**Hand-over after the customer visit: swimming toy turtle**

The customer sells bath and pool toys. They want a small robotic sea turtle that a child drops in the water and that swims off by itself. It should read as a turtle from above: plated shell, head, four flippers and tail. Plan for 1,000,000 a year.

**What it must do**
- Swim at 0.05 m/s or more, and vary its path: straight on, and turns both ways.
- Float upright and low, with the back almost awash, and never sink.
- Start by itself in water and stop within 10 s of being dried. The customer wants no switch.
- Creep forwards on a dry table when a child touches its back.

**Size and mass**
- The retail tub leaves 80 mm of length, 25 mm of height and 110 mm of width, with the front flippers in any position.
- 30 g at most, with cells.

**Supply**
- LR44 cells (11.6 mm across, 5.4 mm high), which the customer already stocks. The supply is 3 V and the drive is rated at 0.33 W in all.
- Parents change the cells with a small cross-head screwdriver.

**Environment and safety**
- Fresh water in baths and paddling pools; sealed to IP67.
- For children from three years, to EN 71-1 and IEC 62115.
- Children will pull at the limbs. After a 90 N pull on any of them, nothing that is dangerous to swallow may come out. Screws of the cell compartment must stay with its cover.

# The design

**What the water asks for**

A turtle that floats awash weighs almost what it displaces, so size and mass are one decision. At 71 mm long I estimate a displacement of 26 g. The same shape grown to the tub's 80 mm displaces 26 × (80/71)³ = 37 g and needs ballast past the 30 g limit. I stay at 71 mm and aim for 25 g.

IP67 means 1 m of water, or 10 kPa. That is little force; the hard part is getting motion through the hull with button cells behind it.

**Two coils instead of a motor**

Turning both ways needs two flippers that can beat unequally. One motor with a crank drives both alike. Two geared motors could steer, but their turning shafts need sliding seals: a lip pressing with only 0.5 N, at a friction of 0.5 on a 0.75 mm radius, takes 0.19 mN·m.

So each flipper is a lever through the hull wall. A coil on the inner arm rocks between two magnets that turn like poles towards it. The lever swings 12° each way, and a thin rubber web on the hinge's axis bends instead of sliding.

The rating sets the coil: 2 × 3²/55 = 0.33 W at 55 Ω each. With both on, about 8 Ω inside the cells lets 3 V sag to 2.3 V, and each coil gets 42 mA. Its 550 turns at a mean diameter of 5.2 mm are 9.0 m of wire. In a radial field that I put at 0.07 T, the force is 9.0 × 0.042 × 0.07 = 26 mN, or 0.21 mN·m on the 8 mm arm. The seal takes 0.3 mN·m/rad × 0.21 rad = 0.06 mN·m at the ends of the stroke, and I estimate 0.1 for the water at full speed. That leaves out the inertia of the blade and the water it moves, so a full stroke at 6 Hz, whose peak speed is 12° × 2π × 6 = 450°/s, isn't shown: beat and coil are still to be worked out with it.

**A real hinge behind the seal**

The seal alone could serve as pivot. But a 0.7 g blade with its weight 12 mm out loads it with 0.08 mN·m, and at 0.3 mN·m/rad the flipper droops by about 15° out of water. The coil holder therefore carries a fork that reaches over and under the seal to two 1.4 mm trunnions on the hinge's axis. One turns in the belly, the other in a retainer plate. The holder is PA6, which swells in the damp, so it has 0.4 mm of end play.

The holder is 2.5 mm thick and the coil 2.2 mm, so the holder meets the moulded stops first. A 0.4 mm lip keeps each magnet behind its stop.

The shaft is hard-drawn 304 wire of 1.5 mm. I assume that a child pushes sideways with 5 N at the tip, some 35 mm from the socket: 175 N·mm, or 530 MPa in the wire, against a yield above 1000 MPa. Its outer end is a hook with a flat, pierced eye, and the TPE flipper is moulded over and through it. A 0.8 mm cross pin locks the inner end in the holder.

**Creeping on a table**

The blades stay about 1 mm clear of the table. A soft claw under each wrist, slanted 28° aft, digs in on the back stroke and skids on the forward one. It stands 5.8 mm abeam of the pivot, where 0.2 mN·m gives 34 mN; at the blade's tip, 34 mm out, it would give 6 mN.

**Cells low, board above, sensors on top**

Two cells in series give 3 V. Stacked, they would raise a 20 mm turtle by 5.4 mm to 25.4 mm, over the tub's 25. They lie side by side in a well that opens downwards, with the board above its roof.

Two plugs of conductive rubber run from the shell's skin to pads on the board. Water or a finger across them wakes the controller. They must lie under water, so two 5.5 mm steel balls sink the stern, and a 0.8 mm stainless plate in the door trims the rest.

**Closing the hull**

The magnets are dangerous to swallow, so the hull must not open. Shell and belly are ABS, with a stepped seam and a 0.3 mm ridge that melts in ultrasonic welding. As the shell sinks, it clamps the neck, the rear flippers and the sensor plugs. The price is that only the cells can be serviced.

The cells have their own seal: a 1 mm O-ring squeezed to 0.75 mm. Glue closes the contacts' slots, so a leaking door doesn't flood the drive. The screws are necked to 1.2 mm, and their 1.7 mm thread can't fall back through the door's 1.4 mm holes.

**Processes at a million a year**

- ABS, TPE and PA6 pieces are injection moulded, with draft on the hull's tall walls.
- The seals' bores point 35° ahead of abeam. They are drilled and reamed in a jig, so that no parting line crosses a seal.
- Seals and sensor plugs are compression moulded in silicone.
- Contacts, cell link and trim plate are stamped. The shaft comes off a wire former.
- The FR4 board is etched and surface mounted.
- Coils, magnets, cross pins, balls, cells, O-ring and door screws are bought.

**Leads and order of assembly**

The coil's own 0.07 mm wire runs to the board. It leaves the holder near the hinge, flexes in two turns of 6 mm and is glued in a slotted post, so the soldered end doesn't move.

1. Contacts go into the belly from below; magnets and balls from above.
2. Holders with their coils stand in the lower bearings, and the retainer closes them.
3. Seals and support rings go in from outside, then the flippers on their shafts. The cross pins are driven in through windows in the retainer.
4. Board, head and rear flippers follow, then the shell with its plugs, and the weld.
5. The hull's spare lift is measured. Cells and a door with the trim plate that suits come last.

**Check against the brief**

- A turtle from above: met, with thirteen plates on the dome, a head, four flippers and a tail.
- Length 80 mm: met, 71 mm.
- Height 25 mm: met, just over 20 mm with the claws.
- Width 110 mm: met. It is 85 mm at rest and about 92 mm with both flippers fully forward.
- Mass 30 g: met on the estimate of 25 g.
- 3 V and 0.33 W: met as a rating, by two LR44 cells and two 55 Ω coils. With both coils on, the sagging cells give them only 2.3 V × 84 mA = 0.19 W.
- Speed 0.05 m/s: not shown, since the beat is still to be worked out; then to be tested.
- Straight runs and turns both ways: to be tested; each coil has its own bridge.
- Floating: missed for a hull that comes out more than 0.7 g light, and to be tested for the rest. By estimate it lies 15° tail down with the sensors 2.3 mm under. They stay under if it is 0.7 g lighter, and it floats if 0.9 g heavier. That window is narrow for moulded parts. Each hull's spare lift is therefore measured after welding and its trim plate picked to suit, whole or pierced, at the cost of one more station. A whole plate already fills its room under the cells, so a pierced one helps a heavy hull, but a light one can't be trimmed. To be worked out is how the hull takes over part of the plate's weight, to leave trim both ways. So is closed-cell foam in the hull, since 0.9 ml of leaked water would sink it.
- Starting in water, and stopping within 10 s: missed for a hull that comes out more than 0.7 g light, since its sensors don't stay under, and to be tested for the rest; the controller is set to stop after 5 s dry.
- Creeping: missed. Two claws push 69 mN, which moves 25 g only if the belly's friction is below about 0.28, and ABS on a tabletop commonly has more. PTFE glides, which at 0.2 take 49 mN, would let it creep for most of the stroke; at its end the seal leaves the claws 48 mN. Whether they grip, and whether a dry finger wakes it, is to be tested. To be worked out are how far they stand out of the belly, and claws longer to match.
- Cell change and captive screws: met, with two cross-head screws.
- IP67: to be tested, above all the weld and the pivot seals.
- EN 71-1, IEC 62115 and the 90 N pull: missed at the rear flippers, not shown at the front ones, and to be tested for the rest. On a front flipper a pull straight along the shaft puts 45 N on each trunnion, 29 MPa in shear before bending, and they may break. The 7.8 mm high fork still can't follow through the 6 mm bore. Across the shaft, 8 mm out at the wrist, 90 N makes 720 N·mm, or 2200 MPa: the wire bends and may split its PA6 socket. The TPE in the 1.3 mm eye would shear at 34 MPa if it held alone. A stouter shaft, socket and eye are to be worked out. A rear flipper's root is an oval of about 3.2 × 1.8 mm, where 90 N makes 20 MPa, more than so soft a TPE commonly stands. Pulled aft 10 mm from the middle, it also levers up to 90 × 12/4 = 270 N onto one of the pegs, which stand 4 mm apart. The pegs are outside the sealed room, but a loose flipper can choke a child, so before release the rear flippers and their pegs must be made to hold at 90 N. To be worked out are a strong core through both flippers and a wider hold for it in the hull.
- 1,000,000 a year: not shown. Mould cavities, and stations for two million reamed bores, are to be worked out.
- Cell life has no target. At 84 mA, LR44 cells give well under their nominal capacity.

The model doesn't have the hull that takes over part of the trim plate's weight, the pierced plates, the foam, the PTFE glides, the longer claws, the stouter front shafts, sockets and eyes, or the stronger rear flippers and pegs yet.

design.py (build123d, millimetres) builds the pieces and their assembly, and ends with product, the parts list, where each made piece names the folder of its shop programs. Its other words: bodies: what moves as one, the first standing still; joins: how the copies of a body hold; joints: a tree, each at 0 in the pose drawn; flexible: thin and springy; stops: copies that meet at the end of a range; cables: drawn only; order: each copy with the way it comes from, and how far; show: about six seconds of the product at work; set: formed after fitting; bends: pressed aside as the other moves; limbs: a latch, tab or flap that bends as part of its piece; yearly: how many are made in a year; spec: the ratings, loads, sizes and flows of such a product; drives: what moves each axis; balances: it walks, flies, swims or balances. Part 1 of 2:

FILE: design.py
"""A swimming toy whose two front flippers are rocked by coils between magnets.

X points to the nose, Y to the turtle's left, Z up; the belly lies on z = 0.
"""

import math
from functools import cache
from itertools import accumulate

from build123d import *


# ---------------------------------------------------------------- upper shell
WALL = 1.3
DRAFT = 1
RIM_Z = 11.5  # underside of the rim
# Notches between the marginal plates, from the nose to the tail: x, y
RIM_NOTCHES = [(25.9, 4.5), (24.2, 7.9), (21.8, 12.6), (17.5, 17.3), (11.1, 20.8), (4, 22.4), (-3.7, 21.7), (-10.8, 19.1), (-16.9, 15.5), (-21.9, 11.2), (-25.5, 5.7), (-27.6, 0)]
RIM_SCALLOP = [(0.07, 0.05), (0.25, 0.08), (0.55, 0.1), (0.82, 0.09), (0.95, 0.05)]  # along a plate and out from it, as shares of its length
RIM_FRONT = [(26.4, -3.6), (26.7, 0), (26.4, 3.6)]  # the plate over the neck
RIM_HALF = (27, 22.6)  # half length and half width
RIM_LEVELS = [(RIM_Z, 0), (12.2, 0.1), (12.9, 0.5), (13.5, 1.4), (13.9, 2.8), (14.1, 4.5)]  # z, inset
DOME_Z = 12.6  # level of the dome's widest line
DOME_HALF = (24.8, 20.3, 7.4)  # half length, half width, rise
# Arches of the dome: x, half width, z of the crown
DOME_ROWS = [(-24.9, 1.5, 13.2), (-24.2, 3.6, 14.5), (-22, 6.9, 16.3), (-17, 12.2, 18.3), (-10, 17.5, 19.6), (-2, 20, 20), (5, 20.3, 19.6), (12, 19, 18.6), (17, 16.2, 17.3), (21, 11.2, 15.9), (23.6, 7.4, 14.8), (24.7, 4.5, 13.4)]
SCUTE_BORDER = [(-23.6, 0), (-22.7, 3.5), (-20.3, 7), (-16.7, 10.9), (-12.4, 14.6), (-8, 17.2), (-2.6, 18.7), (4, 19.1), (9.8, 18.2), (15, 15.7), (18.2, 12.5), (20.8, 8.7), (22.7, 4.8), (23.1, 0)]
# Corners of the five central plates, front to rear, and the grooves that run from them to the rim
SCUTE_CORNERS = [(18.7, 5.9), (11.9, 8.9), (6.6, 5.6), (0.5, 8.6), (-5.3, 5.2), (-9.3, 6.7), (-16.1, 2.4)]
SCUTE_BOWS = [0.7, 0.1, -0.4, -0.1]  # how far each groove across the spine bows towards the nose
SCUTE_SPOKES = {0: (23, 9.6), 1: (9.2, 20), 3: (-2.8, 20.5), 5: (-12.9, 16), 6: (-21.5, 7.4)}
GROOVE_W, GROOVE_FLANK, GROOVE_DEPTH, SCUTE_CORNER_R = 0.3, 0.55, 0.4, 0.8
SENSOR_X, SENSOR_Y, SENSOR_D, SENSOR_TOP = -9.2, 4.7, 2.4, 19.4
SENSOR_BOSS_D, SENSOR_BOSS_Z, SENSOR_FOOT_D, SENSOR_PRESS = 4.2, 16, 3.4, 0.2
SENSOR_STEM_D, SENSOR_BAND_D, SENSOR_BAND_H = 2.5, 2.8, 1.1  # the band seals, squeezed by 14 %
SEAM_Z, SEAM_PLAY, RIDGE_H, RIDGE_W, RIDGE_TIP = 12.1, 0.1, 0.3, 0.6, 0.2  # stepped seam with its weld ridge
LEDGE_TOP = RIM_Z - RIDGE_H - 0.1  # collar and tail shelf end here, so that the shell can sink as its ridge melts

# ---------------------------------------------------------------- belly
BELLY_OUTLINE = [(-22.3, 0), (-21.5, 3.6), (-19.4, 7.2), (-16, 11.3), (-11.9, 14.9), (-7.5, 17.2), (-2, 18.3), (4, 18.4), (10, 17.5), (15.2, 15.1), (18.8, 11.2), (20.7, 6.3), (21.3, 0)]
BELLY_HALF = (21.8, 18.4)
BELLY_LEVELS = [(0, 4.6, 2.3, 0), (0.6, 3.8, 1.8, 45), (1.8, 3.1, 1.4, 65), (4, 2.2, 1, 75), (7.5, 1.1, 0.5, 77), (10.4, 0.2, 0.1, 80), (SEAM_Z, 0, 0, 88)]  # z, inset at the ends and at the sides, slope of the wall
PLASTRON_LINES = [((9.8, 0), (15.8, 0)), ((11, 0), (12.6, 10.5)), ((5.4, 5), (6.6, 14.2))]  # grooves between the belly's plates
PLASTRON_W, PLASTRON_DEPTH = 0.7, 0.2

# ---------------------------------------------------------------- flipper drive; in a hinge's frame Z runs out along the shaft and Y is up
PIVOT_X, PIVOT_Y, PIVOT_Z, SHAFT_ANGLE = 14.8, 13.4, 6.1, 35  # the shaft points 35 degrees ahead of abeam
STROKE = 12  # degrees each way
ARM = 8  # pivot to the middle of the coil
SHAFT_D, SHAFT_IN, SHAFT_CHAMFER = 1.5, -3.9, 0.3  # hard-drawn wire, smooth from end to end
HOOK_AT, HOOK_R, HOOK_ANGLE, HOOK_L = 6, 5, 48, 5.1  # the shaft's outer end bends into the blade
EYE_FLAT, EYE_HOLE = 3, 1.3  # the hook ends in a flat eye, through which the flipper is moulded
PIN_D, PIN_BORE, PIN_L, PIN_AT = 0.8, 0.5, 6, -2.2  # coiled spring pin ISO 8750, drawn as squeezed; it clocks the shaft in the holder and shears at 300 N
COIL_D, COIL_BORE, COIL_T, COIL_OHMS, COIL_WIRE = 7, 3.4, 2.2, 55, 0.07  # 550 turns; the wire's size is over its enamel
HOLDER_D, HOLDER_T, HOLDER_PLAY = 9, 2.5, 0.2  # thicker than the coil, so that the holder meets the stops
SOCKET_D, SOCKET_NOSE, SOCKET_NOSE_D, SOCKET_TAPER, SOCKET_PRESS = 3.2, -0.7, 2.4, 1, 0.02  # its nose backs the seal's hub
FORK_HALF, FORK_GAP = 3.9, 2.7  # the holder's fork reaches over and under the seal, to the hinge's axis
TRUNNION_D, TRUNNION_L, BEARING_D, BEARING_BOSS_D = 1.4, 1.3, 1.6, 2.8  # one bearing in the belly, one in the retainer
FORK_LIFT, END_PLAY = 0.15, 0.4  # the lower trunnion's tip holds the fork off the floor; the play above it lets the holder swell in the damp
SUMP_D, SUMP_DEPTH = 6.6, 0.3  # room for each coil holder in the floor and in the retainer
LEAD_ANGLE, LEAD_NOTCH_W, LEAD_NOTCH_DEPTH = 55, 0.6, 0.4
MAGNET_D, MAGNET_T, MAGNET_PLAY = 5, 2, 0.1  # grade N42; the two of a drive turn like poles to their coil
STOP_LIP, CRADLE_WALL, CRADLE_TOP = 0.4, 1, 7.6  # a lip keeps each magnet in its cradle
SEAT_D, SEAT_IN, SEAT_OUT, SEAT_DEPTH, SEAT_LEAD_IN = 6, 1.5, 3, 2, 0.3  # an unbroken bore, drilled and reamed through the shoulder's wall
SEAL_D, SEAL_BAND_BORE, SEAL_BAND_AT, SEAL_MOUTH, SEAL_CUP = 6.3, 4.9, 1.9, 4.3, 3.8  # the band is squeezed by 28 % and can bulge inwards
SEAL_WALL, SEAL_WEB_AT, SEAL_HUB_D, SEAL_HUB_END, SEAL_BORE = 0.35, -0.2, 2.2, 0.6, 1.25  # the web lies on the hinge's axis, so it only tilts
RING_D, RING_BORE, RING_AT, RING_FLANGE_D, RING_FLANGE_T = 5, 2.7, 1.9, 8, 1  # spreads the seal's band; its flange is cemented to the shoulder
SHOULDER_R, SHOULDER_Z, SHOULDER_IN, SHOULDER_OUT = 4.2, 4.3, -5, 2.95
ROOM_HALF, ROOM_IN, LUG_HALF, LUG_PLAY = 2.6, -3.4, 3.1, 0.05  # the fork's room in a shoulder, and the retainer's lug that closes it
RETAINER_Z, RETAINER_T, RETAINER_WINDOW_D, RETAINER_WINDOW_AT, RETAINER_SLIT = 10.9, 1.1, 3, 3, 1  # the leads are laid into the window through a slit
RETAINER_OUTLINE = [(3.6, 0), (3.6, 9.5), (7.5, 13.6), (8.5, 13.6), (12, 11.4), (16.4, 9.9), (17, 0)]
FINGER = (1.6, 3)  # holds a magnet down
CLAMP_AT, CLAMP_ANGLE, CLAMP_D, CLAMP_H, CLAMP_SLIT, CLAMP_DEPTH = (7.2, 5), 40, 2.6, 3.4, 0.4, 1  # a slotted post in which a coil's leads are glued
PIGTAIL_D, PIGTAIL_AT, PIGTAIL_Z, PIGTAIL_TURNS, PIGTAIL_PITCH = 6, 4, 12.9, 2, 0.5  # each lead flexes as a hairspring near the hinge, at 50 MPa, under copper's fatigue limit

# ---------------------------------------------------------------- front flipper, in its hinge's frame
# Sections: along the blade, out along the shaft, z of the middle, half depth, half thickness, lean
BLADE_ROWS = [(-1.9, 5.7, 8.1, 0.6, 0.4, 0.25), (-1.1, 6.5, 7.9, 2.5, 1.6, 0.26), (0.8, 8.5, 7.7, 3.8, 2.3, 0.28), (4, 11.5, 7.3, 5, 2.1, 0.32), (9, 13.7, 7.1, 6, 1.5, 0.36), (15, 14.6, 7.1, 6, 1.3, 0.38), (21, 14.6, 7.1, 5.3, 1.2, 0.38), (26.5, 13.9, 7.3, 3.8, 1, 0.38), (30.4, 13.1, 7.4, 2.3, 0.8, 0.38), (32, 12.7, 7.5, 0.6, 0.35, 0.38)]
# Sections of the wrist with its two knuckles: out along the shaft, along the blade, half width, half depth
WRIST_ROWS = [(4.7, 0, 1.5, 1.5), (5.4, 0.2, 2.2, 2), (6.3, 0.5, 2.5, 2.1), (7.3, 0.8, 2.2, 1.9), (8.2, 1.6, 2.4, 1.9), (9.2, 2.2, 2.1, 1.7), (10.2, 2.6, 1.2, 1.1)]
# A claw trails under each wrist: it digs in on the back stroke and skids on the forward one. The blade itself stays 1 clear of a table
CLAW_REACH, CLAW_SLANT, CLAW_PRESS, CLAW_ROOT_Z = 5.8, 28, 0.35, 4  # abeam of the pivot, degrees from upright, how far a table bends it up, where it leaves the wrist
CLAW_ROWS = [(0, 0.2, 0.5), (0.1, 0.35, 0.75), (0.4, 0.5, 1), (5.4, 0.8, 1.2)]  # up from the tip, half thickness, half width
# Scales on the blade, pebbles at the wrist and long plates at the tip: along, then heights as shares of the half depth
BLADE_SCALES = [(-0.3, (-0.45, 0.1, 0.6)), (0.7, (-0.65, -0.2, 0.3, 0.72)), (1.8, (-0.45, 0, 0.5)), (2.9, (-0.7, -0.25, 0.22, 0.68)), (4.3, (-0.78, -0.45, -0.05, 0.42)), (5.9, (-0.65, -0.28, 0.15, 0.65)), (7.9, (-0.78, -0.45, -0.02, 0.5)),
                (10.2, (-0.72, -0.3, 0.2, 0.68)), (12.9, (-0.78, -0.42, 0.1, 0.62)), (16, (-0.68, -0.2, 0.45)), (19.8, (-0.6, 0, 0.6)), (24, (-0.4, 0.4)), (28, (0,))]
BLADE_SCALE_SLANT = 0.125
SCALE_GAP, SCALE_FLANK, SCALE_RELIEF = 0.12, 0.3, 0.2

# ---------------------------------------------------------------- head
# Sections: x, half width, z of the underside, z of the crown
HEAD_ROWS = [(27.9, 4.5, 3.1, 11.4), (28.8, 5.1, 2.6, 12.2), (30.4, 5.5, 2.3, 12.8), (32.6, 5.8, 2.1, 13), (35.2, 5.2, 2.4, 12.3), (37.7, 3.8, 3.3, 10.8), (39.6, 2.2, 4.5, 9), (40.7, 0.9, 5.6, 7.6), (41, 0.3, 6.2, 6.8)]
NECK_ROWS = [(26.2, 4.7, 2.9, 11.3), (26.9, 4.8, 2.8, 11.5), (27.5, 4.7, 2.9, 11.6), HEAD_ROWS[0]]  # it meets the head in a fold
HEAD_CENTRE = (32, 0, 7.6)
# Plates on the head: x, degrees from the crown
HEAD_SCALES = [(36.6, 0), (33.9, 0), (30.4, 0), (35.9, 34), (33, 38), (29.6, 40), (31, 54), (33.8, 66), (31.7, 78), (29.6, 68), (33.9, 94), (29.6, 94), (31.8, 106), (34, 122), (29.6, 120)]
HEAD_BARE = [(39, 0), (39, 70), (37, 115), (36, 150), (32, 138), (28, 142), (27.6, 120), (27.1, 0), (27.6, 38), (27.6, 68), (27.6, 94), (32, 180)]  # beak, throat and neck stay smooth
EYE_AT, EYE_R, EYE_BULGE, EYE_LOOKS = (36.7, 66), 2.2, 0.45, (0.5, 0.8, 0.3)
EYELID_HALF = (2.3, 1.6)  # the almond round each eye: half length, half height
NECK_Z, COLLAR_R, COLLAR_X = 7.5, 4.7, (17, 26.1)
FLANGE_R, FLANGE_X, THROAT_R, NECK_PLAY = 3.6, (21.6, 25), 2.6, 0.05
NECK_POST_X, NECK_POST_D, NECK_POST_TOP = 23.4, 2, 12.1  # rises from the collar through the flange into the shell
HEAD_CORE_D, HEAD_CORE_END = 2.8, 35.5

# ---------------------------------------------------------------- rear flippers and tail
# Sections of a rear flipper: y, x of the front edge, x of the rear edge, z of the middle, thickness
PADDLE_ROWS = [(3.9, -23.2, -25.6, 10.4, 1.5), (6, -21.8, -25.8, 10.1, 2.1), (9, -20.3, -26.7, 9.4, 2.4), (11.5, -19.9, -27.9, 8.6, 2.2), (13.6, -21.8, -29.1, 7.7, 1.8), (15.3, -24.6, -29.5, 7, 1.4), (16.1, -26.7, -29.1, 6.7, 1), (16.4, -27.7, -28.5, 6.6, 0.5)]
PADDLE_SCALES = [(-22.6, 12.4), (-24.2, 13.3), (-25.8, 14.2), (-27.5, 14.9), (-24.4, 11.2), (-26, 12.2), (-27.6, 13.1), (-25.7, 10)]
PADDLE_SCALE_D = 1.5
TAIL_ROWS = [(-25.6, 2.1, 0.85), (-27.4, 2, 0.85), (-28.7, 1.5, 0.75), (-29.5, 0.9, 0.55), (-29.8, 0.3, 0.25)]  # x, half width, half thickness
SHELF_Z, SHELF_HALF, SHELF_X = 9.4, 3.6, (-22.6, -26.2)
YOKE_HALF, YOKE_T, YOKE_PLAY = 5, 1.9, 0.1
TAIL_PEG_AT, TAIL_PEG_D, TAIL_PEG_PRESS = (-24.5, 2), 1.7, 0.2

# ---------------------------------------------------------------- battery well and door
CELL_D, CELL_H, CELL_CAP_D, CELL_CAP_H = 11.6, 5.4, 8.8, 0.3  # IEC LR44
WELL_X, CELL_Y, WELL_R, WELL_WALL, WELL_DRAFT = -4, 6.5, 6, 1.1, 1.2  # pockets for IEC LR44
DOOR_R, DOOR_T, DOOR_FLOOR, DOOR_PLAY, EAR_R = 8.2, 2.4, 1.8, 0.15, 2.7
CORD_D, GLAND_DEPTH, GLAND_W, SPIGOT_R = 1, 0.75, 1.35, 6.5  # O-ring 21 x 1, squeezed by 25 %
WEIGHT_R, WEIGHT_T, WEIGHT_PLAY = 5.5, 0.8, 0.1  # trims the turtle to float almost awash; staked near its ends, it keeps the door flat on the O-ring
BALL_D, BALL_AT, BALL_Z, BALL_PLAY = 5.5, (-14.2, 5.1), 6.4, 0.05  # two steel balls in the stern sink the tail, and with it the sensors
LINK_R, LINK_T, DIMPLE_D, DIMPLE_H = 5, 0.3, 2.8, 0.5  # a dimple lies under the middle of each cell
STAKE_Y, STAKE_D, STAKE_NOTCH, STAKE_HEAD_D, STAKE_HEAD_H = 10.3, 2.2, 2.4, 3.4, 0.4
SCREW_X, SCREW_D, SCREW_L, SCREW_HEAD_D, SCREW_HEAD_H = 10, 1.7, 8, 3.2, 1.4  # captive tapping screw 1.7 x 8
SCREW_NECK_D, SCREW_NECK_L, SCREW_PITCH, SCREW_POINT = 1.2, 4.4, 0.6, 0.6
SCREW_SEAT_Z, SCREW_KEEP, SCREW_PILOT, SCREW_BOSS_D = 1.45, 1.4, 1.35, 3.8  # the thread is driven through the door once, and then can't fall back through it
SCREW_RELIEF_D, SCREW_RELIEF_L = 2, 3.2  # in it the thread runs free of its boss without lifting the door
CONTACT_T, CONTACT_BEND_R, CONTACT_W, CONTACT_BASE = 0.1, 0.6, 4, 1.4
TONGUE_L, TONGUE_ANGLE, TONGUE_FREE, TIP_L, TIP_ANGLE = 4.2, 12, 9, 0.6, 45  # pressed back by 0.65 with 1.6 N by a cell of 5.4, and still with 0.6 N by one of 5.0
LUG_W, LUG_H, LUG_SHOULDER, LUG_SLOT = 1, 3.6, 0.1, (0.9, 1.2)  # glue seals the slot
CONTACT_X, CONTACT_ROOM = 4.9, 1  # the toe presses within 1 of the cell's middle
MARK_L, MARK_W, MARK_H, MARK_AT = 2.4, 0.7, 0.8, 3.9  # + or - on both sides of each contact; they stop a cell before the leaf takes a set
GLAND_Z = DOOR_T + GLAND_DEPTH
LINK_Z = DOOR_FLOOR + WEIGHT_T
CELL_Z = LINK_Z + LINK_T + DIMPLE_H
ROOF_Z = CELL_Z + CELL_H + CONTACT_ROOM
PILOT_END = SCREW_SEAT_Z + SCREW_L + 0.6
WELL_CAP = [(0, 9.5), (3, 9.4), (4.2, 8.6), (4.9, 7.4)]  # z, radius of the wall over the door

# ---------------------------------------------------------------- board
BOARD_X, BOARD_Z, BOARD_L, BOARD_W, BOARD_T, BOARD_R = -5, 12.6, 20, 16, 0.8, 2
POST_D, PEG_D, PEG_HOLE, BOARD_PEGS_AT = 2.4, 1.3, 1.5, [(-1.6, 6.4), (-5, -6.4)]  # it fits one way only
COIL_PADS_AT, PAD_HOLE, LUG_HOLE = [(3.6, 1.6), (3.6, 3.6)], 0.6, 1.3
LUGS_AT = [(WELL_X + CONTACT_X + CONTACT_BEND_R + CONTACT_T / 2, y) for y in (CELL_Y, -CELL_Y)]

SIDES = (1, -1)  # left, right
UP, DOWN = [0, 0, 1], [0, 0, -1]
STANDING, HANGING = (Align.CENTER, Align.CENTER, Align.MIN), (Align.CENTER, Align.CENTER, Align.MAX)


# ---------------------------------------------------------------- frames
def hinge_frame(side):
    """Origin at the pivot, Z out along the shaft, Y up."""
    angle = math.radians(SHAFT_ANGLE)
    out = Vector(math.sin(angle), side * math.cos(angle), 0)
    return Plane((PIVOT_X, side * PIVOT_Y, PIVOT_Z), x_dir=Vector(0, 0, 1).cross(out), z_dir=out)


def stop_frame(side, end):
    """The face that the coil holder meets at one end of its stroke: Z into the magnet, Y up."""
    swung = hinge_frame(side).location * Rot(0, -end * STROKE, 0)
    return Plane(swung * Pos(end * HOLDER_T / 2, 0, -ARM) * Rot(0, end * 90, 0))


def clamp_frame(side):
    """On top of a lead clamp, X along its slit towards the board."""
    return Plane(Pos(CLAMP_AT[0], side * CLAMP_AT[1], RETAINER_Z + RETAINER_T + CLAMP_H) * Rot(0, 0, 180 + side * CLAMP_ANGLE))


def level(frame, z):
    """The level plane at height z under an upright frame: X as the frame's, Y against its Z."""
    return Plane((frame.origin.X, frame.origin.Y, z), x_dir=frame.x_dir, z_dir=(0, 0, 1))


NECK_FRAME = Plane((0, 0, NECK_Z), x_dir=(0, 1, 0), z_dir=(1, 0, 0))
CLAW_FRAME = Plane(Rot(0, SHAFT_ANGLE, 0) * Pos(0, -PIVOT_Z - CLAW_PRESS, CLAW_REACH))  # in the left hinge's frame, at the claw's tip: X aft, Y up
STOPS = [stop_frame(side, end) for side in SIDES for end in (1, -1)]
COILS_AT = [level(hinge_frame(side).offset(-ARM), 0).origin for side in SIDES]
SCREWS_AT = [(WELL_X + way * SCREW_X, 0) for way in (1, -1)]


# ---------------------------------------------------------------- sketches and sections
def pair(x, y):
    return [(x, y), (x, -y)]


def all_round(half):
    """A closed outline from its left half, which begins and ends on the centre line."""
    return [*half, *((x, -y) for x, y in half[-2:0:-1])]


def eased(rows, steps=2):
    """Rows with more of them between, on smooth curves through the given ones."""
    ends = [[2 * a - b for a, b in zip(*rows[:2])], *rows, [2 * a - b for b, a in zip(*rows[-2:])]]
    curve = lambda t, a, b, c, d: b + t * (c - a + t * (2 * a - 5 * b + 4 * c - d + t * (3 * (b - c) + d - a))) / 2
    return [*([curve(i / steps, *v) for v in zip(*ends[k:k + 4])] for k in range(len(rows) - 1) for i in range(steps)), list(rows[-1])]


def row_at(rows, place):
    """The row whose first size is place, between two of the given ones."""
    a, b = next(((a, b) for a, b in zip(rows, rows[1:]) if b[0] >= place), rows[-2:])
    return [u + (v - u) * (place - a[0]) / (b[0] - a[0]) for u, v in zip(a, b)]


def loop(points):
    return Face(Wire([Edge.make_spline([Vector(p) for p in points], periodic=True)]))


def oval(centre, one, other):
    """An ellipse from two of its half axes, which may lean."""
    turns = [math.radians(30 * k + 15) for k in range(12)]
    points = [Vector(centre) + Vector(one) * math.cos(t) + Vector(other) * math.sin(t) for t in turns]
    return Face(Wire([Edge.make_spline(points, periodic=True, parameters=list(range(13)))]))


def stadium(radius, z=0, x=WELL_X):
    """The outline round both cells."""
    with BuildSketch(Plane.XY.offset(z)) as outline:
        with Locations((x, 0)):
            SlotCenterToCenter(2 * CELL_Y, 2 * radius, rotation=90)
    return outline.sketch


def door_outline(play=0, z=0, x=WELL_X):
    with BuildSketch(Plane.XY.offset(z)) as outline:
        with Locations((x, 0)):
            SlotCenterToCenter(2 * CELL_Y, 2 * (DOOR_R + play), rotation=90)
            SlotCenterToCenter(2 * SCREW_X, 2 * (EAR_R + play))
        fillet([v for v in outline.vertices() if abs(abs(v.X - x) - DOOR_R - play) + abs(abs(v.Y) - EAR_R - play) < 0.01], 1 - play)
    return outline.sketch


def u_block(frame, radius, top, start, end):
    """A block with a round bottom about the frame's Z, from start to end along it, that widens by its draft up to the height top."""
    rise, lean = top - frame.origin.Z, math.radians(DRAFT)
    foot = (radius * math.cos(lean), -radius * math.sin(lean))
    head = (foot[0] + (rise - foot[1]) * math.tan(lean), rise)
    with BuildPart() as block:
        with BuildSketch(frame.offset(start - 1)):
            with BuildLine():
                Polyline(foot, head, (-head[0], rise), (-foot[0], foot[1]))
                ThreePointArc((-foot[0], foot[1]), (0, -radius), foot)
            make_face()
        extrude(amount=end - start + 2)
        split(bisect_by=Plane(frame.offset(start).location * Rot(-DRAFT * 0.6, 0, 0)), keep=Keep.TOP)
        split(bisect_by=Plane(frame.offset(end).location * Rot(DRAFT * 0.6, 0, 0)), keep=Keep.BOTTOM)
    return block.part


def scale_outline(seed, others, corners, gap=SCALE_GAP):
    """A scale: what lies nearer to its seed than to the others, less the gap, with its corners rounded."""
    for other in others:
        way = (other - seed).normalized()
        over = lambda p: (p - seed).dot(way) - ((other - seed).length - gap) / 2
        kept = []
        for a, b in zip(corners, corners[1:] + corners[:1]):
            kept += [a] * (over(a) <= 0)
            if over(a) * over(b) < 0:
                kept.append(a + (b - a) * (over(a) / (over(a) - over(b))))
        corners = kept
    border = Wire.make_polygon(corners)
    marks = [border @ (k / 42) for k in range(42)]
    return [sum((marks[k + i] for i in range(-2, 3)), Vector()) / 5 for k in range(-3, 39, 3)]


def shrunk(outline):
    """A scale's outline at the top of its flank."""
    middle = sum(outline, Vector()) / len(outline)
    return [p + (middle - p).normalized() * SCALE_FLANK for p in outline]


def cushion(*outlines):
    """The body from which a plate or scale is cut: its outlines run from deep under the skin to clear above it, and its sloping flank lies between the middle two."""
    steps = list(range(len(outlines[0]) + 1))
    return Solid.make_loft([Wire([Edge.make_spline([Vector(p) for p in points], periodic=True, parameters=steps)]) for points in outlines], ruled=True)


# ---------------------------------------------------------------- upper shell
def rim_section(z, inset):
    notches = [Vector(p) for p in RIM_NOTCHES]
    placed = lambda p, side: Vector(p.X * (1 - inset / RIM_HALF[0]), side * p.Y * (1 - inset / RIM_HALF[1]), z)
    plate = lambda a, b: [a, *(a + (b - a) * along + (b - a).cross(Vector(0, 0, out)) for along, out in RIM_SCALLOP), b]
    plates = [plate(a, b) for a, b in zip(notches, notches[1:])]
    nuchal = [Vector(notches[0].X, -notches[0].Y), *map(Vector, RIM_FRONT), notches[0]]
    runs = [[placed(p, 1) for p in run] for run in (nuchal, *plates)] + [[placed(p, -1) for p in run[::-1]] for run in plates[::-1]]
    return Face(Wire([Edge.make_spline(run, parameters=[0, *(a for a, _ in RIM_SCALLOP), 1] if len(run) > 5 else None) for run in runs]))


def dome_sections(inset=0):
    sx, sy, sz = (1 - inset / half for half in DOME_HALF)
    return [oval((x * sx, 0, DOME_Z), (0, 0, (DOME_Z - crown) * sz), (0, width * sy, 0)) for x, width, crown in eased(DOME_ROWS)]


def scute_plan():
    """The thirteen plates of the dome, at the foot of their grooves."""
    lines = [*zip(SCUTE_CORNERS, SCUTE_CORNERS[1:]), *((SCUTE_CORNERS[k], end) for k, end in SCUTE_SPOKES.items())]
    lines += [((a[0], -a[1]), (b[0], -b[1])) for a, b in lines]
    with BuildSketch() as plan:
        add(loop(all_round(SCUTE_BORDER)))
        for a, b in lines:
            SlotCenterPoint(tuple((Vector(a) + Vector(b)) / 2), b, GROOVE_W, mode=Mode.SUBTRACT)
        for (x, y), bow in zip(SCUTE_CORNERS[::2], SCUTE_BOWS):
            SlotArc(Edge.make_three_point_arc((x, y), (x + bow, 0), (x, -y)), GROOVE_W, mode=Mode.SUBTRACT)
        fillet(plan.vertices(), SCUTE_CORNER_R)
    return plan.sketch


def on_dome(p, sunk=0):
    """The point of the dome above p, or so far under its skin."""
    rows = eased(DOME_ROWS, 6)

    def height(x, y):
        _, width, crown = row_at(rows, x)
        return DOME_Z + (crown - DOME_Z) * math.sqrt(max(1 - (y / width) ** 2, 0))

    normal = Vector(height(p.X - 0.1, p.Y) - height(p.X + 0.1, p.Y), height(p.X, p.Y - 0.1) - height(p.X, p.Y + 0.1), 0.2).normalized()
    return Vector(p.X, p.Y, height(p.X, p.Y)) - normal * sunk


def scute_bodies():
    for plate in scute_plan().faces():
        count = round(plate.outer_wire().length / 0.7)
        outline = plate.outer_wire().positions([k / count for k in range(count)])
        foot = [on_dome(p, GROOVE_DEPTH + 0.1) for p in outline]
        turning = (outline[0] - plate.center()).cross(outline[1] - outline[0])
        brow = [on_dome(p + turning.cross(outline[(k + 1) % count] - outline[k - 1]).normalized() * GROOVE_FLANK, -0.1) for k, p in enumerate(outline)]
        yield cushion([(p.X, p.Y, DOME_Z + 0.4) for p in foot], foot, brow, [(p.X, p.Y, DOME_Z + DOME_HALF[2] + 1) for p in brow])


def belly_section(z, ends=0, sides=0):
    return loop([(x * (1 - ends / BELLY_HALF[0]), y * (1 - sides / BELLY_HALF[1]), z) for x, y in all_round(BELLY_OUTLINE)])


def seam_section(z, inset):
    return belly_section(z, inset, inset)


def shoulder_section(side, z, inset):
    """The seam's way round a shoulder."""
    half = SHOULDER_R + (SEAM_Z - SHOULDER_Z) * math.tan(math.radians(DRAFT))
    with BuildSketch(level(hinge_frame(side), z)) as outline:
        RectangleRounded(2 * (half - inset), 2 * (SHOULDER_OUT + 0.05 - inset), 0.4)
    return outline.sketch


@cache
def make_shell():
    step_z = SEAM_Z + RIDGE_H
    with BuildPart() as scutes:
        add(list(scute_bodies()))
        loft(dome_sections(), mode=Mode.INTERSECT)
    with BuildPart() as room:
        loft(dome_sections(WALL + GROOVE_DEPTH))
        extrude(seam_section(RIM_Z - 1, WALL + 0.2), amount=12, dir=(0, 0, 1), mode=Mode.INTERSECT)
        with BuildSketch(Plane.XY.offset(SENSOR_BOSS_Z)):
            with Locations(*pair(SENSOR_X, SENSOR_Y)):
                Circle(SENSOR_BOSS_D / 2)
        extrude(amount=4, taper=-DRAFT, mode=Mode.SUBTRACT)
    with BuildPart() as rebate:
        loft([seam_section(step_z, -SEAM_PLAY), seam_section(RIM_Z - 0.5, -2.5 * SEAM_PLAY)])
        for side in SIDES:
            loft([shoulder_section(side, step_z, -1.5 * SEAM_PLAY), shoulder_section(side, RIM_Z - 0.5, -2.5 * SEAM_PLAY)])
        with Locations((NECK_POST_X, 0, step_z + 0.2)):
            Cone(NECK_POST_D / 2 + 0.15, NECK_POST_D / 2 + 0.05, 2, align=HANGING)
    with BuildPart() as ridge:  # one closed ring, on the belly alone
        for way, mode in ((-1, Mode.ADD), (1, Mode.SUBTRACT)):
            levels = [(step_z, (WALL + way * RIDGE_W) / 2), (SEAM_Z, (WALL + way * RIDGE_TIP) / 2)]
            loft([seam_section(*row) for row in levels], mode=mode)
            for side in SIDES:
                loft([shoulder_section(side, *row) for row in levels], mode=mode)
    with BuildPart() as shell:
        loft(dome_sections(GROOVE_DEPTH))
        split(bisect_by=Plane.XY.offset(DOME_Z + 0.2))
        add(scutes.part)
        loft([rim_section(*row) for row in RIM_LEVELS])
        add(room.part, mode=Mode.SUBTRACT)
        add(rebate.part, mode=Mode.SUBTRACT)
        add(ridge.part)
        with Locations(*[(x, y, SENSOR_TOP) for x, y in pair(SENSOR_X, SENSOR_Y)]):
            Cylinder(SENSOR_D / 2, 10, mode=Mode.SUBTRACT)
        with Locations(*[(x, y, SENSOR_BOSS_Z) for x, y in pair(SENSOR_X, SENSOR_Y)]):
            Cone(SENSOR_BAND_D / 2, SENSOR_D / 2, 0.3, align=STANDING, mode=Mode.SUBTRACT)
    return shell.part


def make_sensor():
    """A plug of conductive rubber: its band is squeezed in the shell, its foot presses on a pad of the board."""
    foot = BOARD_Z + BOARD_T - SENSOR_PRESS - SENSOR_BOSS_Z
    with BuildPart() as plug:
        Cylinder(SENSOR_STEM_D / 2, SENSOR_TOP - SENSOR_BOSS_Z, align=STANDING)
        Cylinder(SENSOR_FOOT_D / 2, -foot, align=HANGING)
        circles = plug.edges().filter_by(GeomType.CIRCLE).sort_by(Axis.Z)
        fillet([circles[0], circles[-1]], 0.3)
        Cylinder(SENSOR_BAND_D / 2, SENSOR_BAND_H, align=STANDING)
        with Locations((0, 0, SENSOR_BAND_H)):
            Cone(SENSOR_BAND_D / 2, SENSOR_STEM_D / 2, 0.4, align=STANDING)
    return plug.part


# ---------------------------------------------------------------- belly
def belly_sections(wall=0):
    """The belly's skin, or with a wall the room inside it, which is open at the top."""
    rows = [(z + wall * math.cos(math.radians(slope)), *(inset + wall * math.sin(math.radians(max(slope, 25))) for inset in insets)) for z, *insets, slope in BELLY_LEVELS]
    return [belly_section(*row) for row in eased(rows)]


def shoulder(side):
    """The bulge that holds a flipper's hinge."""
    return u_block(Plane(Pos(0, 0, SHOULDER_Z - PIVOT_Z) * hinge_frame(side).location), SHOULDER_R, SEAM_Z, SHOULDER_IN, SHOULDER_OUT)


def seal_seat():
    """The bore for a seal in its hinge's frame, with the lead-in and the drill's point."""
    bore, end = SEAT_D / 2, SEAT_OUT - SEAT_DEPTH
    with BuildPart() as seat:
        with BuildSketch(Plane.XZ):
            Polygon((0, end - bore / math.tan(math.radians(59))), (bore, end), (bore, SEAT_OUT - SEAT_LEAD_IN), (bore + 2 * SEAT_LEAD_IN, SEAT_OUT + SEAT_LEAD_IN), (0, SEAT_OUT + SEAT_LEAD_IN), align=None)
        revolve(axis=Axis.Z)
    return seat.part


def fork_room(side):
    """The room in a shoulder: the lower bearing in its floor, a ledge for the retainer's lug at its top."""
    frame, floor = hinge_frame(side), PIVOT_Z - FORK_HALF - FORK_LIFT
    middle = frame.offset((ROOM_IN + SEAT_IN) / 2)
    with BuildPart() as room:
        with BuildSketch(level(middle, floor)):
            Rectangle(2 * ROOM_HALF, SEAT_IN - ROOM_IN - 0.1)
        extrude(amount=RETAINER_Z - floor, taper=-DRAFT * 0.6)
        fillet(room.edges().group_by(Axis.Z)[0].filter_by(Axis(frame.origin, frame.z_dir)), 0.7)
        with BuildSketch(level(middle, RETAINER_Z)):
            Rectangle(2 * (LUG_HALF + LUG_PLAY), SEAT_IN - ROOM_IN + 0.1)
        extrude(amount=SEAM_Z + 1 - RETAINER_Z)
        with Locations(level(frame, floor)):
            Cylinder(BEARING_D / 2, TRUNNION_L - FORK_LIFT, align=HANGING)
            Cone(BEARING_D / 2, BEARING_D / 2 + 0.2, 0.2, align=HANGING)
    return room.part


def neck_slot(play=0, top=RIM_Z, end=COLLAR_X[1] + 0.25):
    """The head's flange and throat, or with play their slot in the belly's collar."""
    with BuildPart() as slot:
        add(u_block(NECK_FRAME, FLANGE_R + play, top, FLANGE_X[0] - play, FLANGE_X[1] + play))
        add(u_block(NECK_FRAME, THROAT_R + play, top, FLANGE_X[1] - 0.1, end))
    return slot.part


def neck_post(play=0):
    """The post that pins the head, or with play its hole."""
    foot, radius = NECK_Z - FLANGE_R - 0.3, NECK_POST_D / 2 + play
    with BuildPart() as post:
        with Locations((NECK_POST_X, 0, foot)):
            Cone(radius + 0.05, radius - 0.05, NECK_POST_TOP - foot, align=STANDING)
        chamfer(post.edges().sort_by(Axis.Z)[-1], 0.3)
    return post.part


def contact_place(side):
    return Pos(WELL_X + CONTACT_X, side * CELL_Y, ROOF_Z - CONTACT_T) * Rot(0, 0, 180)


@cache
def well_room():
    """All that is open from below: the door's recess, the gland, the cell pockets, the pilot holes, the slots for the contacts and the polarity marks."""
    with BuildPart() as well:
        extrude(door_outline(DOOR_PLAY, DOOR_T), amount=-DOOR_T - 1, taper=-WELL_DRAFT)
        extrude(stadium(SPIGOT_R + GLAND_W, GLAND_Z), amount=-GLAND_DEPTH, taper=-WELL_DRAFT)
        extrude(stadium(WELL_R + 0.15, GLAND_Z), amount=CELL_Z + 0.1 - GLAND_Z, taper=WELL_DRAFT)
        with BuildSketch(Plane.XY.offset(ROOF_Z)):
            with Locations(*pair(WELL_X, CELL_Y)):
                Circle(WELL_R - 0.1)
        extrude(amount=GLAND_Z - ROOF_Z, taper=-WELL_DRAFT)
        for z, radius, end in ((DOOR_T, SCREW_RELIEF_D / 2, DOOR_T + SCREW_RELIEF_L), (DOOR_T + SCREW_RELIEF_L, SCREW_PILOT / 2 + 0.04, PILOT_END)):
            with BuildSketch(Plane.XY.offset(z)):
                with Locations(*SCREWS_AT):
                    Circle(radius)
            extrude(amount=end - z, taper=DRAFT)
        with Locations(*[(x, y, DOOR_T + SCREW_RELIEF_L) for x, y in SCREWS_AT]):
            Cone(SCREW_D / 2 + 0.05, SCREW_PILOT / 2, 0.25, align=STANDING)
        for side in SIDES:
            with BuildSketch(Plane(contact_place(side) * Pos(-LUG_SLOT[0] / 2, 0, 0))):
                Rectangle(*LUG_SLOT)
            extrude(amount=CONTACT_T + WELL_WALL, taper=WELL_DRAFT)
            with BuildSketch(Plane.XY.offset(ROOF_Z)):  # plus in the left pocket, minus in the right
                with Locations(*[(WELL_X, side * CELL_Y + way * MARK_AT) for way in (1, -1)]):
                    Rectangle(MARK_L, MARK_W)
                    if side > 0:
                        Rectangle(MARK_W, MARK_L)
            extrude(amount=-MARK_H, mode=Mode.SUBTRACT)
    return well.part


def belly_fittings():
    """What stands on the belly's floor: the battery well, the screws' bosses, the balls' cups and the magnets' cradles."""
    roof_top, seat = ROOF_Z + WELL_WALL, BALL_D / 2 + BALL_PLAY
    with BuildPart() as hollow:
        with BuildSketch(Plane.XZ):
            with BuildLine():
                bottom = CenterArc((0, BALL_Z), seat, -90, 90 - DRAFT)
                mouth = PolarLine(bottom @ 1, BALL_D, direction=bottom % 1) @ 1
                Polyline(mouth, (0, mouth.Y), bottom @ 0)
            make_face()
        revolve(axis=Axis.Z)
    with BuildPart() as fittings:
        loft([stadium(radius, z) for z, radius in WELL_CAP], ruled=True)
        with BuildSketch(Plane.XY.offset(roof_top)):
            for y in (CELL_Y, -CELL_Y):
                with Locations((WELL_X, y)):
                    Circle(WELL_R + WELL_WALL - 0.1)
        extrude(amount=1 - roof_top, taper=-DRAFT)
        for top, radius in ((DOOR_T + 1, EAR_R + DOOR_PLAY + 1), (RETAINER_Z, SCREW_BOSS_D / 2)):
            with BuildSketch(Plane.XY.offset(top)):
                with Locations(*SCREWS_AT):
                    Circle(radius)
            extrude(amount=-top, taper=-DRAFT)
        with BuildSketch(Plane.XY.offset(CRADLE_TOP)):
            with Locations(*pair(*BALL_AT)):
                Circle(seat + CRADLE_WALL)
        extrude(amount=-CRADLE_TOP, taper=-DRAFT)
        with Locations(*pair(*BALL_AT)):
            add(hollow.part, mode=Mode.SUBTRACT)
        depth = STOP_LIP + MAGNET_T + 2 * MAGNET_PLAY + CRADLE_WALL
        for stop in STOPS:
            with BuildSketch(level(stop.offset(depth / 2 + 0.07), CRADLE_TOP)):
                Rectangle(MAGNET_D + 2 * (MAGNET_PLAY + CRADLE_WALL), depth)
            extrude(amount=-CRADLE_TOP, taper=-DRAFT * 0.6)
            add(u_block(stop, MAGNET_D / 2 + MAGNET_PLAY, CRADLE_TOP + 1, STOP_LIP, STOP_LIP + MAGNET_T + 2 * MAGNET_PLAY), mode=Mode.SUBTRACT)
            add(u_block(stop, MAGNET_D / 2 - STOP_LIP, CRADLE_TOP + 1, -0.1, 1), mode=Mode.SUBTRACT)
    return fittings.part


def tail_shelf():
    """The ledge on which the yoke of the rear flippers lies."""
    wall, edge, root = *SHELF_X, SHELF_X[0] + 3.5
    with BuildPart() as shelf:
        with BuildSketch(Plane.XY.offset(SHELF_Z)) as plan:
            with Locations((edge, 0)):
                Rectangle(root - edge, 2 * SHELF_HALF, align=(Align.MIN, Align.CENTER))
            fillet(plan.vertices().group_by(Axis.X)[0], 1.5)
        extrude(amount=-WALL - 0.3, taper=2 * DRAFT)
        fillet(shelf.edges().group_by(Axis.Z)[0].sort_by(Axis.X)[:-1], 0.8)
        with BuildSketch(Plane.XY.offset(SHELF_Z)):
            with Locations((wall, 0)):
                Rectangle(root - wall, 2 * SHELF_HALF, align=(Align.MIN, Align.CENTER))
        extrude(amount=LEDGE_TOP - SHELF_Z, taper=DRAFT)
    return shelf.part


@cache
def make_belly(bored=True):
    with BuildPart() as room:
        loft(belly_sections(WALL))
        with BuildSketch(Plane.XY.offset(WALL - SUMP_DEPTH)):
            with Locations(*COILS_AT):
                Circle(SUMP_D / 2)
        extrude(amount=2 * SUMP_DEPTH, taper=-30)
        add(belly_fittings(), mode=Mode.SUBTRACT)
    with BuildPart() as belly:
        loft(belly_sections())
        add([shoulder(side) for side in SIDES])
        add(u_block(NECK_FRAME, COLLAR_R, LEDGE_TOP, *COLLAR_X))  # collar
        add(tail_shelf())
        with Locations(*[(x, y, SHELF_Z) for x, y in pair(*TAIL_PEG_AT)]):
            Cone(TAIL_PEG_D / 2 + 0.03, TAIL_PEG_D / 2 - 0.03, LEDGE_TOP - SHELF_Z, align=STANDING)
        with BuildSketch():
            for a, b in PLASTRON_LINES:
                SlotCenterPoint(tuple((Vector(a) + Vector(b)) / 2), b, PLASTRON_W)
            mirror(about=Plane.XZ)
        extrude(amount=PLASTRON_DEPTH, both=True, mode=Mode.SUBTRACT)
        add(room.part, mode=Mode.SUBTRACT)
        with BuildSketch(Plane.XY.offset(BOARD_Z)):
            with Locations(*BOARD_PEGS_AT, *pair(SENSOR_X, SENSOR_Y)):
                Circle(POST_D / 2)
        extrude(amount=ROOF_Z + WELL_WALL / 2 - BOARD_Z, taper=-DRAFT)
        with Locations(*[(x, y, BOARD_Z) for x, y in BOARD_PEGS_AT], (*SCREWS_AT[0], RETAINER_Z)):
            Cone(PEG_D / 2 + 0.02, PEG_D / 2 - 0.02, RETAINER_T, align=STANDING)
        add(well_room(), mode=Mode.SUBTRACT)
        add(neck_slot(NECK_PLAY, RIM_Z + 0.3), mode=Mode.SUBTRACT)
        add(neck_post())
        add([fork_room(side) for side in SIDES], mode=Mode.SUBTRACT)
        if bored:
            with Locations(*map(hinge_frame, SIDES)):
                add(seal_seat(), mode=Mode.SUBTRACT)
    return belly.part


def make_retainer():
    """One plate carries both upper bearings in its lugs, holds the four magnets down with its fingers and clamps the coils' leads."""
    top, boss = RETAINER_Z + RETAINER_T, PIVOT_Z + FORK_HALF + END_PLAY
    with BuildPart() as retainer:
        with BuildSketch(Plane.XY.offset(RETAINER_Z)):
            Polygon(*all_round(RETAINER_OUTLINE)[::-1], align=None)
            for side in SIDES:
                with Locations(level(hinge_frame(side).offset(SEAT_IN), 0).location):
                    RectangleRounded(2 * LUG_HALF, SEAT_IN - ROOM_IN, 0.4, align=(Align.CENTER, Align.MIN))
            for side in SIDES:
                with Locations(level(hinge_frame(side).offset(-RETAINER_WINDOW_AT), 0).location):
                    Circle(RETAINER_WINDOW_D / 2, mode=Mode.SUBTRACT)
                    with Locations((side * LUG_HALF, 0)):
                        Rectangle(2 * LUG_HALF, RETAINER_SLIT, mode=Mode.SUBTRACT)
            with Locations(SCREWS_AT[0]):
                Circle(PEG_HOLE / 2, mode=Mode.SUBTRACT)
        extrude(amount=RETAINER_T)
        for z, radius, mode in ((top, SUMP_D / 2, Mode.ADD), (RETAINER_Z, SUMP_D / 2 - 0.6, Mode.SUBTRACT)):  # a low dome over each coil
            with Locations(*[at + Vector(0, 0, z) for at in COILS_AT]):
                Cone(radius, radius - SUMP_DEPTH, SUMP_DEPTH, align=STANDING, mode=mode)
        for stop in STOPS:
            with BuildSketch(level(stop.offset(STOP_LIP + MAGNET_T / 2 + MAGNET_PLAY), RETAINER_Z)):
                Rectangle(*FINGER[::-1])
            extrude(amount=PIVOT_Z + MAGNET_D / 2 + MAGNET_PLAY - RETAINER_Z, taper=DRAFT)
        for side in SIDES:
            with Locations(level(hinge_frame(side), boss)):
                Cylinder(BEARING_BOSS_D / 2, RETAINER_Z - boss, align=STANDING)
                Cylinder(BEARING_D / 2, top - boss, align=STANDING, mode=Mode.SUBTRACT)
                Cone(BEARING_D / 2 + 0.2, BEARING_D / 2, 0.2, align=STANDING, mode=Mode.SUBTRACT)
            with BuildSketch(clamp_frame(side)):
                Circle(CLAMP_D / 2)
            extrude(amount=-CLAMP_H, taper=-DRAFT)
            with BuildSketch(clamp_frame(side).offset(-CLAMP_DEPTH)):
                Rectangle(CLAMP_D + 1, CLAMP_SLIT)
            extrude(amount=CLAMP_DEPTH, taper=-3 * DRAFT, mode=Mode.SUBTRACT)
    return retainer.part


# ---------------------------------------------------------------- rocker, in its hinge's frame
COIL_PLANE = Plane((0, 0, -ARM), x_dir=(0, 0, 1), z_dir=(-1, 0, 0))
PIN_PLANE = Plane((0, FORK_HALF, PIN_AT), x_dir=(1, 0, 0), z_dir=(0, 1, 0))


def make_holder():
    """A ring for the coil, a socket for the shaft, and a fork whose two trunnions are the hinge."""
    with BuildPart() as holder:
        with BuildSketch(COIL_PLANE):
            Circle(HOLDER_D / 2)
        extrude(amount=HOLDER_T / 2, both=True)
        with BuildSketch(Plane.XZ):
            with Locations((0, -ARM / 2)):
                SlotCenterToCenter(ARM, HOLDER_T, rotation=90)
        extrude(amount=FORK_HALF, both=True)
        with BuildSketch(Plane.XZ):
            Circle(TRUNNION_D / 2)
        extrude(amount=FORK_HALF + TRUNNION_L, both=True)
        ends = holder.edges().group_by(Axis.Y)
        chamfer(ends[0] + ends[-1], 0.2)
        with BuildSketch(COIL_PLANE):
            with Locations((ARM + SOCKET_NOSE, 0)):
                RectangleRounded(ARM, 2 * FORK_GAP, 0.4, align=(Align.MIN, Align.CENTER))
        extrude(amount=HOLDER_T, both=True, mode=Mode.SUBTRACT)
        with BuildSketch(Plane.XZ):
            Polygon((0, SHAFT_IN - 0.3), (SOCKET_NOSE_D / 2, SHAFT_IN - 0.3), (SOCKET_D / 2, SHAFT_IN + 0.3), (SOCKET_D / 2, SOCKET_NOSE - SOCKET_TAPER), (SOCKET_NOSE_D / 2, SOCKET_NOSE), (0, SOCKET_NOSE), align=None)
        revolve(axis=Axis.Z)
        with BuildSketch(COIL_PLANE):
            Circle((COIL_D + HOLDER_PLAY) / 2)
        extrude(amount=COIL_T, both=True, mode=Mode.SUBTRACT)
        chamfer(holder.edges().filter_by(GeomType.CIRCLE).filter_by(lambda edge: abs(2 * edge.radius - COIL_D - HOLDER_PLAY) < 0.01), 0.15)
        with Locations((0, 0, SOCKET_NOSE)):
            CounterSinkHole((SHAFT_D - SOCKET_PRESS) / 2, SHAFT_D / 2 + 0.15, SOCKET_NOSE - SHAFT_IN, 60)
        with Locations(PIN_PLANE):
            CounterSinkHole(PIN_D / 2, PIN_D / 2 + 0.1, PIN_L + 0.2, 60)
        for way in (1, -1):  # a groove for each lead
            with BuildSketch(COIL_PLANE.offset(way * HOLDER_T / 2)):
                with PolarLocations(COIL_D / 2 - 0.5, 1, 90 - LEAD_ANGLE):
                    Rectangle(HOLDER_D / 2, LEAD_NOTCH_W, align=(Align.MIN, Align.CENTER))
            extrude(amount=-way * LEAD_NOTCH_DEPTH, mode=Mode.SUBTRACT)
    return holder.part


def make_coil():
    with BuildPart() as coil:
        with BuildSketch(COIL_PLANE):
            Circle(COIL_D / 2)
            Circle(COIL_BORE / 2, mode=Mode.SUBTRACT)
        extrude(amount=COIL_T / 2, both=True)
        fillet(coil.edges().filter_by(GeomType.CIRCLE), 0.15)
    return coil.part


@cache
def make_shaft():
    """Both flippers take the same shaft, the right one turned over."""
    flat_t, flat_w, run_out = 0.4 * SHAFT_D, 1.96 * SHAFT_D, 1.2 * SHAFT_D
    with BuildPart() as shaft:
        with BuildLine(Plane.XZ) as path:
            stem = Line((0, SHAFT_IN), (0, HOOK_AT))
            bend = JernArc(stem @ 1, stem % 1, HOOK_R, -HOOK_ANGLE)
            PolarLine(bend @ 1, HOOK_L - EYE_FLAT - run_out, direction=bend % 1)
        with BuildSketch(Plane.XY.offset(SHAFT_IN)):
            Circle(SHAFT_D / 2)
        sweep(path=path.wire())
        chamfer(shaft.edges().sort_by(Axis.Z)[0], SHAFT_CHAMFER)
        leg = Plane(path.wire() @ 1, x_dir=(0, 1, 0), z_dir=path.wire() % 1)
        with BuildSketch(leg):
            Circle(SHAFT_D / 2)
        with BuildSketch(leg.offset(run_out)) as flat:
            Rectangle(flat_w, flat_t)
        loft()
        extrude(flat.sketch, amount=EYE_FLAT)
        with Locations(leg.offset(run_out + EYE_FLAT / 2).location * Rot(90, 0, 0)):
            Cylinder(EYE_HOLE / 2, SHAFT_D, mode=Mode.SUBTRACT)
        with Locations(PIN_PLANE):
            Hole(PIN_D / 2, PIN_L)
    return shaft.part


def make_pin():
    with BuildPart() as pin:
        Cylinder(PIN_D / 2, PIN_L, align=STANDING)
        chamfer(pin.edges().filter_by(GeomType.CIRCLE), PIN_D / 10)
        Hole(PIN_BORE / 2)
    return pin.part


def make_seal():
    """A cup whose band is squeezed in the shoulder and whose hub grips the shaft; its web bends as the shaft swings, and centres it."""
    bore, hub, cup, mouth = SEAL_BORE / 2, SEAL_HUB_D / 2, SEAL_CUP / 2, SEAL_MOUTH / 2
    outside = [(bore, SOCKET_NOSE), (hub, SOCKET_NOSE), (hub, SEAL_WEB_AT), (cup + SEAL_WALL, SEAL_WEB_AT), (mouth + SEAL_WALL, SEAT_IN), (SEAL_D / 2, SEAL_BAND_AT), (SEAL_D / 2, SEAT_OUT)]
    inside = [(SEAL_BAND_BORE / 2, SEAT_OUT), (SEAL_BAND_BORE / 2, SEAL_BAND_AT), (mouth, SEAT_IN), (cup, SEAL_WEB_AT + SEAL_WALL), (hub, SEAL_WEB_AT + SEAL_WALL), (hub, SEAL_HUB_END), (bore + 0.15, SEAL_HUB_END), (bore, SEAL_HUB_END - 0.25)]
    with BuildPart() as seal:
        with BuildSketch(Plane.XZ):
            Polygon(*outside, *inside, align=None)
        revolve(axis=Axis.Z)
    return seal.part

def make_ring():
    with BuildPart() as ring:
        with Locations((0, 0, RING_AT)):
            Cylinder(RING_D / 2, SEAT_OUT - RING_AT, align=STANDING)
        with Locations((0, 0, SEAT_OUT)):
            Cylinder(RING_FLANGE_D / 2, RING_FLANGE_T, align=STANDING)
        rims = ring.edges().filter_by(GeomType.CIRCLE).sort_by(Axis.Z)
        chamfer([rims[0], rims[-1]], 0.15)
        with BuildSketch(Plane.XY.offset(RING_AT)):  # the bore widens with the shaft's swing
            Circle(RING_BORE / 2)
        extrude(amount=SEAT_OUT + RING_FLANGE_T - RING_AT, taper=-STROKE, mode=Mode.SUBTRACT)
    return ring.part


def make_magnet():
    with BuildPart() as magnet:
        Cylinder(MAGNET_D / 2, MAGNET_T, align=STANDING)
        chamfer(magnet.edges().filter_by(GeomType.CIRCLE), 0.15)
    return magnet.part


# ---------------------------------------------------------------- soft parts
def blade_sections(lift=0):
    return [oval((along, z - PIVOT_Z, out + lift), (0, 0, -thick), (0, depth, -lean * depth)) for along, out, z, depth, thick, lean in eased(BLADE_ROWS)]


def blade_scales():
    """The scales are laid out on the unrolled blade, and rise along the shaft."""
    rows = eased(BLADE_ROWS, 8)
    run = accumulate((math.dist(a[:2], b[:2]) for a, b in zip(rows, rows[1:])), initial=0)
    unrolled = [[s, *row] for s, row in zip(run, rows)]
    seeds = []
    for along, shares in BLADE_SCALES:
        _, s, z, depth = row_at([[row[1], row[0], *row[3:5]] for row in unrolled], along)
        seeds += [Vector(s + share * along * BLADE_SCALE_SLANT, z + share * depth) for share in shares]
    field = [Vector(s, z + way * 0.9 * depth) for way in (-1, 1) for s, _, _, z, depth, _, _ in unrolled[8:66:7][::-way]]

    def on_blade(p, lift):
        _, along, out, z, depth, thick, lean = row_at(unrolled, p.X)
        return Vector(along, p.Y - PIVOT_Z, out - lean * (p.Y - z) + thick * math.sqrt(1 - ((p.Y - z) / depth) ** 2) + lift)

    for seed in seeds:
        outline = scale_outline(seed, [s for s in seeds if s is not seed], field)
        foot, brow = [on_blade(p, -0.1) for p in outline], [on_blade(p, SCALE_RELIEF + 0.1) for p in shrunk(outline)]
        slope = sum((a.cross(b) for a, b in zip(foot, foot[1:] + foot[:1])), Vector())
        flat = lambda points, lift: [(p.X, p.Y, p.Z - (p - foot[0]).dot(slope) / slope.Z + lift) for p in points]
        yield cushion(flat(foot, -2), foot, brow, flat(brow, 2))


def claw_sections():
    slant = math.tan(math.radians(CLAW_SLANT))
    return [CLAW_FRAME * oval((-up * slant, up, 0), (thick, 0, 0), (0, 0, width)) for up, thick, width in CLAW_ROWS]


@cache
def flipper_body():
    """The left flipper's outside."""
    with BuildPart() as scales:
        add(list(blade_scales()))
        loft(blade_sections(SCALE_RELIEF), mode=Mode.INTERSECT)
    with BuildPart() as flipper:
        loft(blade_sections())
        add(scales.part)
        loft([oval((along, 0, out), (0, -depth, 0), (width, 0, 0)) for out, along, width, depth in eased(WRIST_ROWS)])
        loft(claw_sections(), ruled=True)
    return flipper.part


@cache
def make_left_flipper():
    """Moulded over the shaft's hook and through its eye."""
    with BuildPart() as flipper:
        add(flipper_body())
        add(make_shaft(), mode=Mode.SUBTRACT)
    return flipper.part


def make_right_flipper():
    with BuildPart() as flipper:
        add(mirror(make_left_flipper(), about=Plane.YZ, mode=Mode.PRIVATE))
    return flipper.part


def head_sections(proud=0, rows=HEAD_ROWS):
    return [oval((x + proud * (x - HEAD_CENTRE[0]) / 9, 0, (low + high) / 2), (0, 0, (low - high) / 2 - proud), (0, width + proud, 0)) for x, width, low, high in eased(rows)]


def on_head(x, angle):
    """A place on the head's skin, from the head's centre."""
    _, width, low, high = row_at(eased(HEAD_ROWS), x)
    return Vector(x, width * math.sin(math.radians(angle)), (low + high) / 2 + (high - low) / 2 * math.cos(math.radians(angle))) - Vector(HEAD_CENTRE)


def head_skin(way, proud):
    """Where a ray from the head's centre leaves its skin, or so far beyond it."""
    rows, centre, near, far = eased(HEAD_ROWS, 4), Vector(HEAD_CENTRE), 3, 8.5
    for _ in range(12):
        p = centre + way.normalized() * (near + far) / 2
        _, width, low, high = row_at(rows, p.X)
        inside = math.hypot(p.Y / width, (2 * p.Z - low - high) / (high - low)) < 1
        near, far = ((near + far) / 2, far) if inside else (near, (near + far) / 2)
    return centre + way.normalized() * (near + proud)


def head_scales():
    """The plates and the eyelids are laid out on a ball round the head's centre."""
    both = lambda places: [on_head(x, side * angle).normalized() * 6 for x, angle in places for side in SIDES[:1 + (0 < angle < 180)]]
    seeds, bare, eyes = both(HEAD_SCALES), both(HEAD_BARE), both([EYE_AT])
    turns = [k * math.pi / 4 for k in range(8)]
    for seed in seeds + eyes:
        plane = Plane(seed, x_dir=seed.cross(Vector(1, 0, 0)).cross(seed), z_dir=seed)
        reach = [(EYELID_HALF[0] * math.cos(t) ** 3, EYELID_HALF[1] * math.sin(t)) if seed in eyes else (3 * math.cos(t), 3 * math.sin(t)) for t in turns]
        foot = scale_outline(seed, [s for s in seeds + bare + eyes if s is not seed], [plane.from_local_coords(p) for p in reach])
        brow = shrunk(foot)
        yield cushion([Vector(HEAD_CENTRE) + p * 0.6 for p in foot], [head_skin(p, -0.1) for p in foot], [head_skin(p, SCALE_RELIEF + 0.15) for p in brow], [Vector(HEAD_CENTRE) + p * 1.6 for p in brow])


@cache
def make_head():
    with BuildPart() as scales:
        add(list(head_scales()))
        loft(head_sections(SCALE_RELIEF), mode=Mode.INTERSECT)
    with BuildPart() as head:
        loft(head_sections())
        loft(head_sections(rows=NECK_ROWS))
        add(scales.part)
        for side in SIDES:
            eye = Vector(HEAD_CENTRE) + on_head(EYE_AT[0], side * EYE_AT[1])
            looks = Vector(EYE_LOOKS[0], side * EYE_LOOKS[1], EYE_LOOKS[2]).normalized()
            with Locations(Plane(eye - looks * (EYE_R - EYE_BULGE), x_dir=-looks, z_dir=looks.cross(Vector(UP)))):
                Sphere(EYE_R)
        add(neck_slot())
        add(neck_post(NECK_PLAY), mode=Mode.SUBTRACT)
        with BuildSketch(NECK_FRAME.offset(FLANGE_X[0] - 1)):
            Circle(HEAD_CORE_D / 2)
        extrude(amount=HEAD_CORE_END - FLANGE_X[0] + 1, taper=DRAFT, mode=Mode.SUBTRACT)
    return head.part


def paddle_sections(side, lift=0):
    return [oval(((front + rear) / 2, side * y, z + lift), (0, 0, -thick / 2), ((front - rear) / 2, 0, 0)) for y, front, rear, z, thick in eased(PADDLE_ROWS)]


@cache
def make_rear_flippers():
    """Both rear flippers and the tail on one yoke."""
    middle = SHELF_Z + YOKE_T / 2
    with BuildPart() as scales:
        for side in SIDES:
            loft(paddle_sections(side, SCALE_RELIEF * 0.75))
        with BuildSketch():
            with Locations(*[place for scale_at in PADDLE_SCALES for place in pair(*scale_at)]):
                Circle(PADDLE_SCALE_D / 2)
        extrude(amount=RIM_Z, mode=Mode.INTERSECT)
    with BuildPart() as rear:
        with BuildSketch(Plane.XY.offset(SHELF_Z)):
            with Locations(((SHELF_X[0] + SHELF_X[1] - YOKE_PLAY) / 2, 0)):
                RectangleRounded(SHELF_X[0] - SHELF_X[1] - YOKE_PLAY, 2 * YOKE_HALF, 1)
        extrude(amount=YOKE_T)
        for side in SIDES:
            loft(paddle_sections(side))
        add(scales.part)
        loft([oval((x, 0, middle), (0, 0, -thick), (0, width, 0)) for x, width, thick in eased(TAIL_ROWS)])
        with Locations(*[(x, y, middle) for x, y in pair(*TAIL_PEG_AT)]):
            Cylinder((TAIL_PEG_D - TAIL_PEG_PRESS) / 2, 4, mode=Mode.SUBTRACT)
    return rear.part


# ---------------------------------------------------------------- battery door and cells
STAKES_AT = pair(0, STAKE_Y)
